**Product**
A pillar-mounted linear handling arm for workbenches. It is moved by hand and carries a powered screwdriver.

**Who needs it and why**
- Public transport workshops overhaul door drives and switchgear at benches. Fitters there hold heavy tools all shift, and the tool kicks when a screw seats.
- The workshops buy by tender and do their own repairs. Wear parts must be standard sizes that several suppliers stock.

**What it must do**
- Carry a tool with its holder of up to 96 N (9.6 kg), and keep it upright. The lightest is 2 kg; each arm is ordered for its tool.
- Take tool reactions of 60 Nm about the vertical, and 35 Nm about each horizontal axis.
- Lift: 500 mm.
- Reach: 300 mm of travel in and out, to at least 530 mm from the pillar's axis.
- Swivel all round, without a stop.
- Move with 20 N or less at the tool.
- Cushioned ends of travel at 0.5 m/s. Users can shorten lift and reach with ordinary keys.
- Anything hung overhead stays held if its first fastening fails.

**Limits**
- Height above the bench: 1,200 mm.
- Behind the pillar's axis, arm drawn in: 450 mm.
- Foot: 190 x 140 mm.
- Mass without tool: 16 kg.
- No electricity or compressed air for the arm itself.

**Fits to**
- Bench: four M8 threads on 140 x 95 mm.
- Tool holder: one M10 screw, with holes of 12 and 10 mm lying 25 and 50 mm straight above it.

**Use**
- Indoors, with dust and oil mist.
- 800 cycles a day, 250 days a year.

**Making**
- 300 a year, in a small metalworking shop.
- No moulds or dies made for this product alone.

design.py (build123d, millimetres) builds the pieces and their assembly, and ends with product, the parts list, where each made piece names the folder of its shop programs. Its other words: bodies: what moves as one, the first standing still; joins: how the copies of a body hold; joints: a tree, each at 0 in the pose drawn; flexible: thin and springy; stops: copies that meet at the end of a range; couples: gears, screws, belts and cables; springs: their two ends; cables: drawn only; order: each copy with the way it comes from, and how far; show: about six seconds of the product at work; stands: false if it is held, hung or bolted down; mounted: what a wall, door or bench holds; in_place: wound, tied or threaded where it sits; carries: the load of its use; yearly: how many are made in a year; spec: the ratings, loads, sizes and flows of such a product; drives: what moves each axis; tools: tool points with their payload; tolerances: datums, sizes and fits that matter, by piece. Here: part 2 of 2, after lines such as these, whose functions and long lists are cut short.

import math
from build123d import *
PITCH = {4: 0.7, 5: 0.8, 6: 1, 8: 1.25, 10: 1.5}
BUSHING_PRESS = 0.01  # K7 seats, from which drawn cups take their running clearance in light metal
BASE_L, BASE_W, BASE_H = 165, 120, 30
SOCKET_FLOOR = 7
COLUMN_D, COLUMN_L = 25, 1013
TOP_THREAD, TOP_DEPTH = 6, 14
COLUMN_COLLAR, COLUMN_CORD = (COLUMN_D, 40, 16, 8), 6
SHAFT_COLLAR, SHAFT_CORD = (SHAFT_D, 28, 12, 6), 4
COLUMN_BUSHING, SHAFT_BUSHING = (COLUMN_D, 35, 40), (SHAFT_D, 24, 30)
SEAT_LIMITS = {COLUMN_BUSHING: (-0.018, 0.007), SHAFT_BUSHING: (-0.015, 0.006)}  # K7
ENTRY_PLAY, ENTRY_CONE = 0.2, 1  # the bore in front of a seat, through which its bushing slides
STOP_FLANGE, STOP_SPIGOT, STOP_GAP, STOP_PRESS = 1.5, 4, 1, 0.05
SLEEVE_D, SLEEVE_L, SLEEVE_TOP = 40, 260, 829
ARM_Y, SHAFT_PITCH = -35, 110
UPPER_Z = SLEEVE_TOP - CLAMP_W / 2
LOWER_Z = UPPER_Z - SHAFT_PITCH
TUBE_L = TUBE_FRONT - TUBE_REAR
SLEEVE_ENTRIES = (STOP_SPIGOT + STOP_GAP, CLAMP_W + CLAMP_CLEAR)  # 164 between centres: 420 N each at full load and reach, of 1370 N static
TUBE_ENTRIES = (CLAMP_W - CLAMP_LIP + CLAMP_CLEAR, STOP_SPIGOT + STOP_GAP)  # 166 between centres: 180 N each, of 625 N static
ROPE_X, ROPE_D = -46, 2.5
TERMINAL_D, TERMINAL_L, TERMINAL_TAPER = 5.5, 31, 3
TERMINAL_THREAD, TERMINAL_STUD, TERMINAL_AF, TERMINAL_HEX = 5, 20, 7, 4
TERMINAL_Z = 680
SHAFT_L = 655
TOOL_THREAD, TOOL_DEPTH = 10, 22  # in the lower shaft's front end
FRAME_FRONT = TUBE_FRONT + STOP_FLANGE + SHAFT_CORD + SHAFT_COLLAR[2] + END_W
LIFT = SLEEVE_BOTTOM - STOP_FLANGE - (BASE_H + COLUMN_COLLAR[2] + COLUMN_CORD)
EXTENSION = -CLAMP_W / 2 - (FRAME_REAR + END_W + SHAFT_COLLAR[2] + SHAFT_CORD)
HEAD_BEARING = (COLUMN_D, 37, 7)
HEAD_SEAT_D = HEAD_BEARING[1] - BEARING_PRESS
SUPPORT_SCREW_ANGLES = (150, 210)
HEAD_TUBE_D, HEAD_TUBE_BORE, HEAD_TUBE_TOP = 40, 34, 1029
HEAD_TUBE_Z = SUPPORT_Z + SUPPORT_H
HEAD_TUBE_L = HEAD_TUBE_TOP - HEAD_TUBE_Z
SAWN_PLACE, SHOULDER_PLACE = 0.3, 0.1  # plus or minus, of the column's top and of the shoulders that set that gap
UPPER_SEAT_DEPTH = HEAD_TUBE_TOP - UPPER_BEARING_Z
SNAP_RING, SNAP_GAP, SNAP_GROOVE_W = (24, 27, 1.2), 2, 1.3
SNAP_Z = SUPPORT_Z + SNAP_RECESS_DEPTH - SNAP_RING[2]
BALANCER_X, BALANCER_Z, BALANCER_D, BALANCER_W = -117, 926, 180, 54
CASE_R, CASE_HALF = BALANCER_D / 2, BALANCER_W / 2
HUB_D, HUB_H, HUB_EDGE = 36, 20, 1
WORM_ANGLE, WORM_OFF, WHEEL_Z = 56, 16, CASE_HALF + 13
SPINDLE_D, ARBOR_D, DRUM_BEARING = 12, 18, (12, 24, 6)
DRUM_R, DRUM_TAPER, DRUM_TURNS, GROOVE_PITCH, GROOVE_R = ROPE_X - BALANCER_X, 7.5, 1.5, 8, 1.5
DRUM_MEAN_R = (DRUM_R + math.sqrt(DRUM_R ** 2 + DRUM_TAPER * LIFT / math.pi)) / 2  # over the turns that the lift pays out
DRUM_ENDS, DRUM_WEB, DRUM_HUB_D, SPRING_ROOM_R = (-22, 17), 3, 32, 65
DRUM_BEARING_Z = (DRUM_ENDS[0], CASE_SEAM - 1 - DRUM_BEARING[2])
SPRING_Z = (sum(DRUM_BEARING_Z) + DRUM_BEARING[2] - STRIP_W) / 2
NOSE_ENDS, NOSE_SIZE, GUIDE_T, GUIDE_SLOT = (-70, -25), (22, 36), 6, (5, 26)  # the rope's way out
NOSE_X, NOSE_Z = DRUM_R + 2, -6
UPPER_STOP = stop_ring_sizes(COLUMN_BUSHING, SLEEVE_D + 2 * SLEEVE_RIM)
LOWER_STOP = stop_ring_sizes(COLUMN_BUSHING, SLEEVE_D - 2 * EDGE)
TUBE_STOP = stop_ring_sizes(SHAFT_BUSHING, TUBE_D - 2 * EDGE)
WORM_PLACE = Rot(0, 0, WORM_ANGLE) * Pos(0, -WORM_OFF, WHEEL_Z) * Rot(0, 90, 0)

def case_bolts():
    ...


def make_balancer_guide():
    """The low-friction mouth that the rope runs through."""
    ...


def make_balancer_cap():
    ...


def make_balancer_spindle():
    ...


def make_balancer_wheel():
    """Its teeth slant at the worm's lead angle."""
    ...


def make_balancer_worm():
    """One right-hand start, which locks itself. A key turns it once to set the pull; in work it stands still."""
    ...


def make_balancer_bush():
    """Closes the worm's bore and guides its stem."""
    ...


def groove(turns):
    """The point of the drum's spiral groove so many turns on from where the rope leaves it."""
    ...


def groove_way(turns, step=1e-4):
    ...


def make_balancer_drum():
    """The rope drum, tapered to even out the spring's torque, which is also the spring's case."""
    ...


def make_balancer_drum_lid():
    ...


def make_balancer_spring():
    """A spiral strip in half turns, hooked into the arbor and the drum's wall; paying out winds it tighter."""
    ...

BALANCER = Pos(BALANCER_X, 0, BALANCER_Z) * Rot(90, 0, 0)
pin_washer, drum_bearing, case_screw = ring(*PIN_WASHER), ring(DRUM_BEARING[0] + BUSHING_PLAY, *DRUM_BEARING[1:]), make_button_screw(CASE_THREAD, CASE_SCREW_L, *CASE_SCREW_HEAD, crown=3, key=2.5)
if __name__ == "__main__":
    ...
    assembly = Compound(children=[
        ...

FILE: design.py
        *[BALANCER * Pos(0, 0, CASE_HALF) * place * case_screw for place in case_bolts()],  # Balancer screw
        BALANCER * Pos(NOSE_X, NOSE_ENDS[0], NOSE_Z) * make_balancer_guide(),  # Balancer guide-1
        BALANCER * Pos(0, 0, CASE_HALF + HUB_H) * make_balancer_cap(),  # Balancer cap-1
        BALANCER * Pos(0, 0, WHEEL_Z) * make_balancer_wheel(),  # Balancer wheel-1
        BALANCER * make_balancer_spindle(),  # Balancer spindle-1
        BALANCER * WORM_PLACE * make_balancer_worm(),  # Balancer worm-1
        BALANCER * WORM_PLACE * make_balancer_bush(),  # Balancer bush-1
        BALANCER * Pos(0, 0, SPRING_Z) * make_balancer_spring(),  # Balancer spring-1
        BALANCER * make_balancer_drum(),  # Balancer drum-1
        BALANCER * make_balancer_drum_lid(),  # Balancer drum lid-1
        *[BALANCER * Pos(0, 0, z) * drum_bearing for z in DRUM_BEARING_Z],  # Balancer bearing
    ])


def copies(name, count):
    return [f"{name}-{k + 1}" for k in range(count)]


def put(names, way, travel):
    return {"put": [names] if isinstance(names, str) else names, "from": way, "travel": travel}


def in_balancer(point):
    return list((BALANCER * Pos(point)).position)


def wound(turns):
    """A point of the rope on the drum, and the way that the rope runs off there."""
    return ["drum", in_balancer(groove(turns)), list((BALANCER * Pos(-groove_way(turns))).position - BALANCER.position)]


def made(folder, material, finish):
    return {"folder": folder, "material": material, "finish": finish}


def thread(male, d, start, end):
    return {"male": male, "d": d, "pitch": PITCH[d], "from": start, "to": end}


def setting_collar(bore, outside, width, screw, grams):
    return {"bought": f"setting collar DIN 705 A {bore} x {outside} x {width}", "material": "steel", "finish": PLATED, "grams": grams,
            "threads": [thread(False, screw, [outside / 2, 0, width / 2], [bore / 2, 0, width / 2])]}


def fit(d, z, size):
    return {"at": [d / 2, 0, z], "size": size}


def land(bore, outside, z, place):
    """A ring-shaped face, and how closely it is placed."""
    return {"at": [(bore + outside) / 4, 0, z], "place": place}


def guide_fits(bushing, entries, length):
    """A guide tube's two bushing seats, and the entry bores that take its stop rings."""
    _, outside, width = bushing
    seat, limits = outside - BUSHING_PRESS, [round(limit + BUSHING_PRESS, 3) for limit in SEAT_LIMITS[bushing]]
    return {"features": [*[fit(seat, z, limits) for z in (entries[0] + width / 2, length - entries[1] - width / 2)],
                         *[fit(seat + ENTRY_PLAY, z, "JS7") for z in (STOP_SPIGOT / 2, length - STOP_SPIGOT / 2)]]}


def balancer_part(material, finish, grams):
    return {"bought": "spring balancer 10 to 14 kg with worm adjuster (6 to 8 or 8 to 10 kg for lighter tools)", "material": material, "finish": finish, "grams": grams}


ALUMINIUM, STEEL, SHAFTING, TURNED = "aluminium 6061-T6", "mild steel S235", "hardened shaft steel", "free-cutting steel 11SMnPb30"
CLEAR, OLIVE, GREY, WHITE, PLATED = "#c9c9cf anodised aluminium", "#a0ada2 anodised aluminium", "#77767c paint", "#f0f0f6 paint", "#a6b0a6 zinc steel"
ABOVE, BELOW, FRONT, REAR, NEAR, FAR = [0, 0, 1], [0, 0, -1], [1, 0, 0], [-1, 0, 0], [0, -1, 0], [0, 1, 0]
BALANCER_CASE = ["Balancer housing-1", "Balancer cover-1", *copies("Balancer screw", 3), "Balancer guide-1", "Balancer cap-1", "Balancer wheel-1", "Balancer spindle-1", "Balancer worm-1", "Balancer bush-1", "Balancer spring-1"]
BALANCER_DRUM = ["Balancer drum-1", "Balancer drum lid-1", *copies("Balancer bearing", 2)]

product = {
    "name": "Pillar-mounted linear handling arm",
    "yearly": 300,
    "pieces": {
        "Base plate": made("base_plate", ALUMINIUM, CLEAR),
        "Column": made("column", SHAFTING, "polished steel"),
        "Support collar": made("support_collar", TURNED, PLATED),
        "Top washer": made("top_washer", TURNED, PLATED),
        "Sleeve": made("sleeve", ALUMINIUM, OLIVE),
        "Upper stop ring": made("upper_stop_ring", TURNED, PLATED),
        "Lower stop ring": made("lower_stop_ring", TURNED, PLATED),
        "Tube stop ring": made("tube_stop_ring", TURNED, "blackened steel"),
        "Cross clamp": made("cross_clamp", ALUMINIUM, CLEAR),
        "Bearing tube": made("bearing_tube", ALUMINIUM, OLIVE),
        "Rope anchor": made("rope_anchor", STEEL, PLATED),
        "Upper shaft": made("upper_shaft", SHAFTING, "dark polished steel"),
        "Lower shaft": made("lower_shaft", SHAFTING, "dark polished steel"),
        "End plate": made("end_plate", ALUMINIUM, CLEAR),
        "Head tube": made("head_tube", STEEL, GREY),
        "Head rib": made("head_rib", STEEL, GREY),
        "Hood": made("hood", STEEL, GREY),
        "Roof": made("roof", STEEL, GREY),
        "Safety eye": made("safety_eye", STEEL, GREY),
        "Head cap": made("head_cap", "acetal (POM)", "#77767c plastic"),
        "Suspension pin": made("suspension_pin", TURNED, PLATED),
        "Spacer": made("spacer", TURNED, PLATED),
        # Every screw without a spring washer or lock nut is set with medium thread locker; pinch screws take 5 Nm, pin screws 10 Nm.
        "Foot screw": {"bought": "ISO10642 M8x20"},
        "Locking screw": {"bought": "ISO4026 M10x20"},
        "Column collar": setting_collar(*COLUMN_COLLAR, 93),
        "Column collar screw": {"bought": "ISO4026 M8x8"},
        "Column buffer": {"bought": "ORING 24x6", "finish": "black rubber"},
        "Snap ring": {"bought": "snap ring WR25 for a 25 mm shaft, 24 x 27 x 1.2", "material": "spring steel", "finish": "blackened steel", "grams": 1.1, "flexible": True},
        "Support screw": {"bought": "ISO4026 M6x6"},
        "Head bearing inner ring": {"bought": "BEARING 6805"},
        "Head bearing outer ring": {"bought": "BEARING 6805"},
        "Spring washer": {"bought": "spring washer DIN 7980 M6", "material": "spring steel", "finish": PLATED, "grams": 0.6},
        "Cap ring": {"bought": "ORING 34x1.5", "finish": "black rubber"},
        "Top screw": {"bought": "ISO4762 M6x30", "finish": PLATED},
        "Column bushing": {"bought": "linear ball bushing KH2540-PP, 25 x 35 x 40, sealed", "material": "steel", "finish": "blackened steel", "grams": 51},
        "Shaft bushing": {"bought": "linear ball bushing KH1630-PP, 16 x 24 x 30, sealed", "material": "steel", "finish": "blackened steel", "grams": 18},
        "Sleeve screw": {"bought": "ISO4762 M5x16", "finish": PLATED},
        "Tube screw": {"bought": "ISO4762 M5x16", "finish": PLATED},
        "End screw": {"bought": "ISO4762 M5x16", "finish": PLATED},
        "Long end screw": {"bought": "ISO4762 M5x30", "finish": PLATED},
        "Anchor screw": {"bought": "ISO4762 M5x12", "finish": PLATED},
        "Rope terminal": {"bought": "swage stud terminal M5 for 2.5 mm wire rope", "material": "stainless steel 316", "finish": "stainless steel", "grams": 9,
                          "threads": [thread(True, TERMINAL_THREAD, [0, 0, 0], [0, 0, -TERMINAL_STUD])]},
        "Terminal nut": {"bought": "ISO4032 M5"},
        "Terminal lock nut": {"bought": "ISO7040 M5"},
        "Shaft collar": setting_collar(*SHAFT_COLLAR, 38),
        "Shaft collar screw": {"bought": "ISO4026 M6x6"},
        "Shaft buffer": {"bought": "ORING 15x4", "finish": "black rubber"},
        "Pin washer": {"bought": "heavy washer DIN 7349 M6", "material": "steel", "finish": PLATED, "grams": 4.5},
        "Pin screw": {"bought": "ISO7380 M6x12", "finish": PLATED},
        "Safety tether": {"bought": "wire rope loop 4 mm, 7 x 19, with ferrule", "material": "stainless steel 316", "finish": "stainless steel", "grams": 11},
        "Balancer housing": balancer_part("aluminium A380", WHITE, 510),
        "Balancer cover": balancer_part("aluminium A380", WHITE, 380),
        "Balancer screw": balancer_part("steel", PLATED, 2),
        "Balancer guide": balancer_part("acetal (POM)", "black plastic", 4),
        "Balancer cap": balancer_part("aluminium A380", WHITE, 15),
        "Balancer wheel": balancer_part("brass", "brass", 22),
        "Balancer spindle": balancer_part("steel", "steel", 95),
        "Balancer worm": balancer_part("steel", PLATED, 18),
        "Balancer bush": balancer_part("steel", PLATED, 12),
        "Balancer spring": balancer_part("spring steel", "blackened steel", 1710),
        "Balancer drum": balancer_part("aluminium A380", "aluminium", 590),
        "Balancer drum lid": balancer_part("aluminium A380", "aluminium", 130),
        "Balancer bearing": balancer_part("steel", "steel", 11),
    },
    # Press fits alone hold the bushings and stop rings, and the top washer must stay clear of the upper head bearing.
    "tolerances": {
        "Sleeve": guide_fits(COLUMN_BUSHING, SLEEVE_ENTRIES, SLEEVE_L),
        "Bearing tube": guide_fits(SHAFT_BUSHING, TUBE_ENTRIES, TUBE_L),
        **{name: {"features": [fit(spigot, -STOP_SPIGOT / 2, "js7")]}
           for name, (_, spigot, _) in (("Upper stop ring", UPPER_STOP), ("Lower stop ring", LOWER_STOP), ("Tube stop ring", TUBE_STOP))},
        "Column": {"features": [land(TOP_THREAD, COLUMN_D, COLUMN_L, SAWN_PLACE), land(SNAP_RING[0], COLUMN_D, SNAP_Z - SOCKET_FLOOR, SHOULDER_PLACE)]},
        "Head tube": {"features": [*[fit(HEAD_SEAT_D, z, "JS7") for z in (HEAD_BEARING[2] / 2, HEAD_TUBE_L - UPPER_SEAT_DEPTH / 2)],
                                   *[land(HEAD_TUBE_BORE, HEAD_SEAT_D, z, SHOULDER_PLACE) for z in (HEAD_BEARING[2], HEAD_TUBE_L - UPPER_SEAT_DEPTH)]]},
    },
    "bodies": {
        "stand": ["Base plate-1", "Column-1"],
        "carriage": ["Sleeve-1", *copies("Column bushing", 2), "Lower stop ring-1", "Upper stop ring-1", *copies("Cross clamp", 2), *copies("Sleeve screw", 4), *copies("Tube screw", 4),
                     *copies("Bearing tube", 2), *copies("Shaft bushing", 4), *copies("Tube stop ring", 2), "Rope anchor-1", *copies("Anchor screw", 2),
                     "Rope terminal-1", "Terminal nut-1", "Terminal lock nut-1"],
        "arm": ["Upper shaft-1", "Lower shaft-1", *copies("End plate", 2), "Long end screw-1", *copies("End screw", 3), *copies("Shaft collar", 2),
                *copies("Shaft collar screw", 2), *copies("Shaft buffer", 2)],
        "head": ["Head tube-1", *copies("Head rib", 2), "Hood-1", "Roof-1", "Safety eye-1", *copies("Head bearing outer ring", 2), "Head cap-1", "Cap ring-1", "Suspension pin-1", "Spacer-1",
                 *copies("Pin washer", 2), *copies("Pin screw", 2), "Safety tether-1", *BALANCER_CASE],
        "drum": BALANCER_DRUM,
    },
    "joins": [
        *[[held, "Sleeve-1", "press"] for held in [*copies("Column bushing", 2), "Lower stop ring-1", "Upper stop ring-1"]],
        *[[stop, tube, "press"] for stop, tube in zip(copies("Tube stop ring", 2), copies("Bearing tube", 2))],
        *[[f"Shaft bushing-{k + 1}", f"Bearing tube-{k // 2 + 1}", "press"] for k in range(4)],
        *[[clamp, held, "clamp"] for clamp, tube in zip(copies("Cross clamp", 2), copies("Bearing tube", 2)) for held in ("Sleeve-1", tube)],
        *[[plate, shaft, "clamp"] for plate in copies("End plate", 2) for shaft in ("Upper shaft-1", "Lower shaft-1")],
        *[[buffer, shaft, "press"] for kind, shaft in (("Column buffer", "Column-1"), ("Shaft buffer", "Upper shaft-1")) for buffer in copies(kind, 2)],  # rubber rings, stretched on
        ["Snap ring-1", "Column-1", "snap"],
        # Short TIG fillets, in a fixture: eye and ribs on the bare tube, then ribs and roof to the hood's straight walls, through its open back.
        ["Safety eye-1", "Head tube-1", "weld"], *[[rib, other, "weld"] for other in ("Head tube-1", "Hood-1") for rib in copies("Head rib", 2)], ["Hood-1", "Roof-1", "weld"],
        *[[outer, "Head tube-1", "press"] for outer in copies("Head bearing outer ring", 2)],
        ["Cap ring-1", "Head cap-1", "press"], ["Cap ring-1", "Head tube-1", "press"],  # the O-ring's squeeze, which a hand overcomes
        ["Safety tether-1", "Safety eye-1", "linked"], ["Safety tether-1", "Balancer housing-1", "linked"],
    ],
    # The sleeve both slides (lift) and turns (swivel) on its recirculating ball guides, as on other arms of this kind; a slide-rotary bush is 40 across and would leave it no wall.
    # In the swivel the greased balls slip at hand speed, which takes about 2 N at the tool; the bushings are wear parts, and come out once the stop rings are drawn.
    "joints": [
        {"name": "column", "type": "turn-slide", "on": "stand", "moves": "carriage", "at": [0, 0, SLEEVE_TOP - SLEEVE_L / 2], "axis": ABOVE,
         "range": {"slide": [-LIFT, 0]}},  # the swivel has no stop, and turns all round
        {"name": "extension", "type": "slide", "on": "carriage", "moves": "arm", "at": [0, ARM_Y, UPPER_Z], "axis": FRONT, "range": [0, EXTENSION]},
        {"name": "head swivel", "type": "hinge", "on": "stand", "moves": "head", "at": [0, 0, HEAD_TUBE_Z], "axis": ABOVE},
        {"name": "drum", "type": "hinge", "on": "head", "moves": "drum", "at": [BALANCER_X, 0, BALANCER_Z], "axis": FAR},
    ],
    "stops": [
        {"joint": "column.slide", "at": -LIFT, "between": ["Lower stop ring-1", "Column buffer-1"]},
        {"joint": "column.slide", "at": 0, "between": ["Upper stop ring-1", "Column buffer-2"]},
        {"joint": "extension", "at": 0, "between": ["Tube stop ring-1", "Shaft buffer-1"]},
        {"joint": "extension", "at": EXTENSION, "between": ["Cross clamp-1", "Shaft buffer-2"]},
    ],
    "couples": [
        # Only the rope's slant draws the head round, and the ratio is where it settles. In a quarter turn it trails by 30 to 45 degrees
        # with the carriage raised and by about 65 with it lowered, and swings out over some seconds; wide swings are made raised
        {"follows": "head swivel", "drive": "column.turn", "ratio": 1, "cable": True},
        {"follows": "drum", "drive": "column.slide", "ratio": -math.degrees(1 / DRUM_MEAN_R), "cable": True},  # the tapered drum at its mean radius
    ],
    "springs": [{"copy": "Balancer spring-1", "from": ["head", in_balancer((ARBOR_D / 2, 0, 0))], "to": ["drum", in_balancer((SPRING_ROOM_R, 0, 0))]}],
    # No electrics: the arm has no motor, brake, sensor or supply. Its one line is the balancer's rope, from the drum's large end to the terminal.
    "cables": [{"d": ROPE_D, "finish": "stainless steel", "through": [
        *[wound(k / 8) for k in range(round(8 * DRUM_TURNS), 0, -1)],
        ["head", in_balancer(groove(0)), BELOW],
        ["head", in_balancer((DRUM_R, NOSE_ENDS[0] - GUIDE_T, 0)), BELOW],
        ["carriage", [ROPE_X, 0, TERMINAL_Z + TERMINAL_HEX + TERMINAL_L], BELOW]]}],
    "order": [
        {"put": ["Base plate-1"]},
        put("Column-1", ABOVE, 30), put("Foot screw-1", BELOW, 25), put("Locking screw-1", FRONT, 30),
        put("Column collar-1", ABOVE, COLUMN_L), put("Column collar screw-1", NEAR, 12), put("Column buffer-1", ABOVE, COLUMN_L),
        *[{"group": f"guide {k}", "steps": [
            {"put": [f"Bearing tube-{k}"]}, put(f"Shaft bushing-{2 * k - 1}", FRONT, 40), put(f"Shaft bushing-{2 * k}", REAR, 85), put(f"Tube stop ring-{k}", FRONT, 10),
            put(f"Cross clamp-{k}", REAR, 50), put([f"Tube screw-{2 * k - 1}", f"Tube screw-{2 * k}"], BELOW, 35)]} for k in (1, 2)],
        {"group": "sleeve", "steps": [
            {"put": ["Sleeve-1"]}, put("Column bushing-1", BELOW, 50), put("Lower stop ring-1", BELOW, 10), put("Column bushing-2", ABOVE, 100), put("Upper stop ring-1", ABOVE, 10)]},
        # The frame is the carriage's own fixture: its reamed end plates hold both guides parallel and at their pitch, and the sleeve goes through both clamps down to its rim.
        {"group": "carriage", "steps": [
            {"put": ["End plate-2"]}, put(["Upper shaft-1", "Lower shaft-1"], FRONT, 30), put(["End screw-2", "End screw-3"], NEAR, 40),
            put("Shaft collar-2", FRONT, SHAFT_L), put("Shaft collar screw-2", FAR, 10), put("Shaft buffer-2", FRONT, SHAFT_L),
            put("@guide 2", FRONT, 330), put("@guide 1", FRONT, 310),
            put("Shaft buffer-1", FRONT, 45), put("Shaft collar-1", FRONT, 45), put("End plate-1", FRONT, 30), put(["Long end screw-1", "End screw-1"], NEAR, 40), put("Shaft collar screw-1", FAR, 10),
            put("@sleeve", ABOVE, 270), put(copies("Sleeve screw", 4), REAR, 35),
            put("Rope anchor-1", BELOW, 115), put(copies("Anchor screw", 2), BELOW, 15)]},
        put("@carriage", ABOVE, 470), put("Column buffer-2", ABOVE, 200), put("Snap ring-1", ABOVE, 200),
        put("Support collar-1", ABOVE, 200), *[put(screw, [math.cos(math.radians(a)), math.sin(math.radians(a)), 0], 10) for screw, a in zip(copies("Support screw", 2), SUPPORT_SCREW_ANGLES)],
        {"group": "head", "steps": [
            {"put": ["Head tube-1"]}, put("Safety eye-1", REAR, 10), put(copies("Head rib", 2), REAR, 15), put("Hood-1", FRONT, 160), put("Roof-1", ABOVE, 15),
            put(["Head bearing outer ring-1", "Head bearing inner ring-1"], BELOW, 25), put(["Head bearing outer ring-2", "Head bearing inner ring-2"], ABOVE, 25)]},
        put("@head", ABOVE, 200),
        {"group": "cap", "steps": [{"put": ["Head cap-1"]}, put("Cap ring-1", BELOW, 6)]},
        put("Top washer-1", ABOVE, 15), put("@cap", ABOVE, 20), put("Spring washer-1", ABOVE, 5), put("Top screw-1", ABOVE, 35),
        put("Spacer-1", REAR, 55), put(BALANCER_CASE + BALANCER_DRUM, REAR, 110),
        {"put": ["Safety tether-1"], "in_place": "threaded"},  # before the balancer is pushed right in
        put("Suspension pin-1", FAR, 70), put("Pin washer-2", FAR, 5), put("Pin screw-2", FAR, 15), put("Pin washer-1", NEAR, 5), put("Pin screw-1", NEAR, 15),
        {"group": "rope end", "steps": [{"put": ["Rope terminal-1"]}, put("Terminal nut-1", BELOW, 25)]},
        put("@rope end", ABOVE, 20), put("Terminal lock nut-1", BELOW, 15),
    ],
    "show": [
        {"move": {"column.slide": -100, "extension": 290, "column.turn": 35}, "seconds": 1.1},
        {"move": {"column.slide": -480}, "seconds": 0.8},
        {"move": {"column.slide": -100}, "seconds": 0.7},
        {"move": {"extension": 110, "column.turn": -70}, "seconds": 1.5},
        {"move": {"column.slide": -480}, "seconds": 0.8},
        {"move": {"column.slide": -100}, "seconds": 0.7},
        {"move": {"column.slide": 0, "extension": 0, "column.turn": 0}, "seconds": 1},
    ],
    "drives": [],  # every axis is moved by hand
    "tools": [{"on": "End plate-1", "at": [FRAME_FRONT, ARM_Y, LOWER_Z], "payload_kg": 9.6}],
    "carries": [{"on": ["End plate-1"], "newtons": 96}],
    "stands": False,
    "mounted": ["Base plate-1"],
    "spec": {
        "grams": 14100,  # 10.6 kg, and 3.5 kg of balancer
        "size": [SHAFT_L, BASE_W, 1047],
        "mates": [["Lower shaft-1", f"M{TOOL_THREAD}"]],
        "loads": [{"on": "End plate-1", "newtons": 96, "way": BELOW, "at": [FRAME_FRONT, ARM_Y, LOWER_Z]}],
    },
}
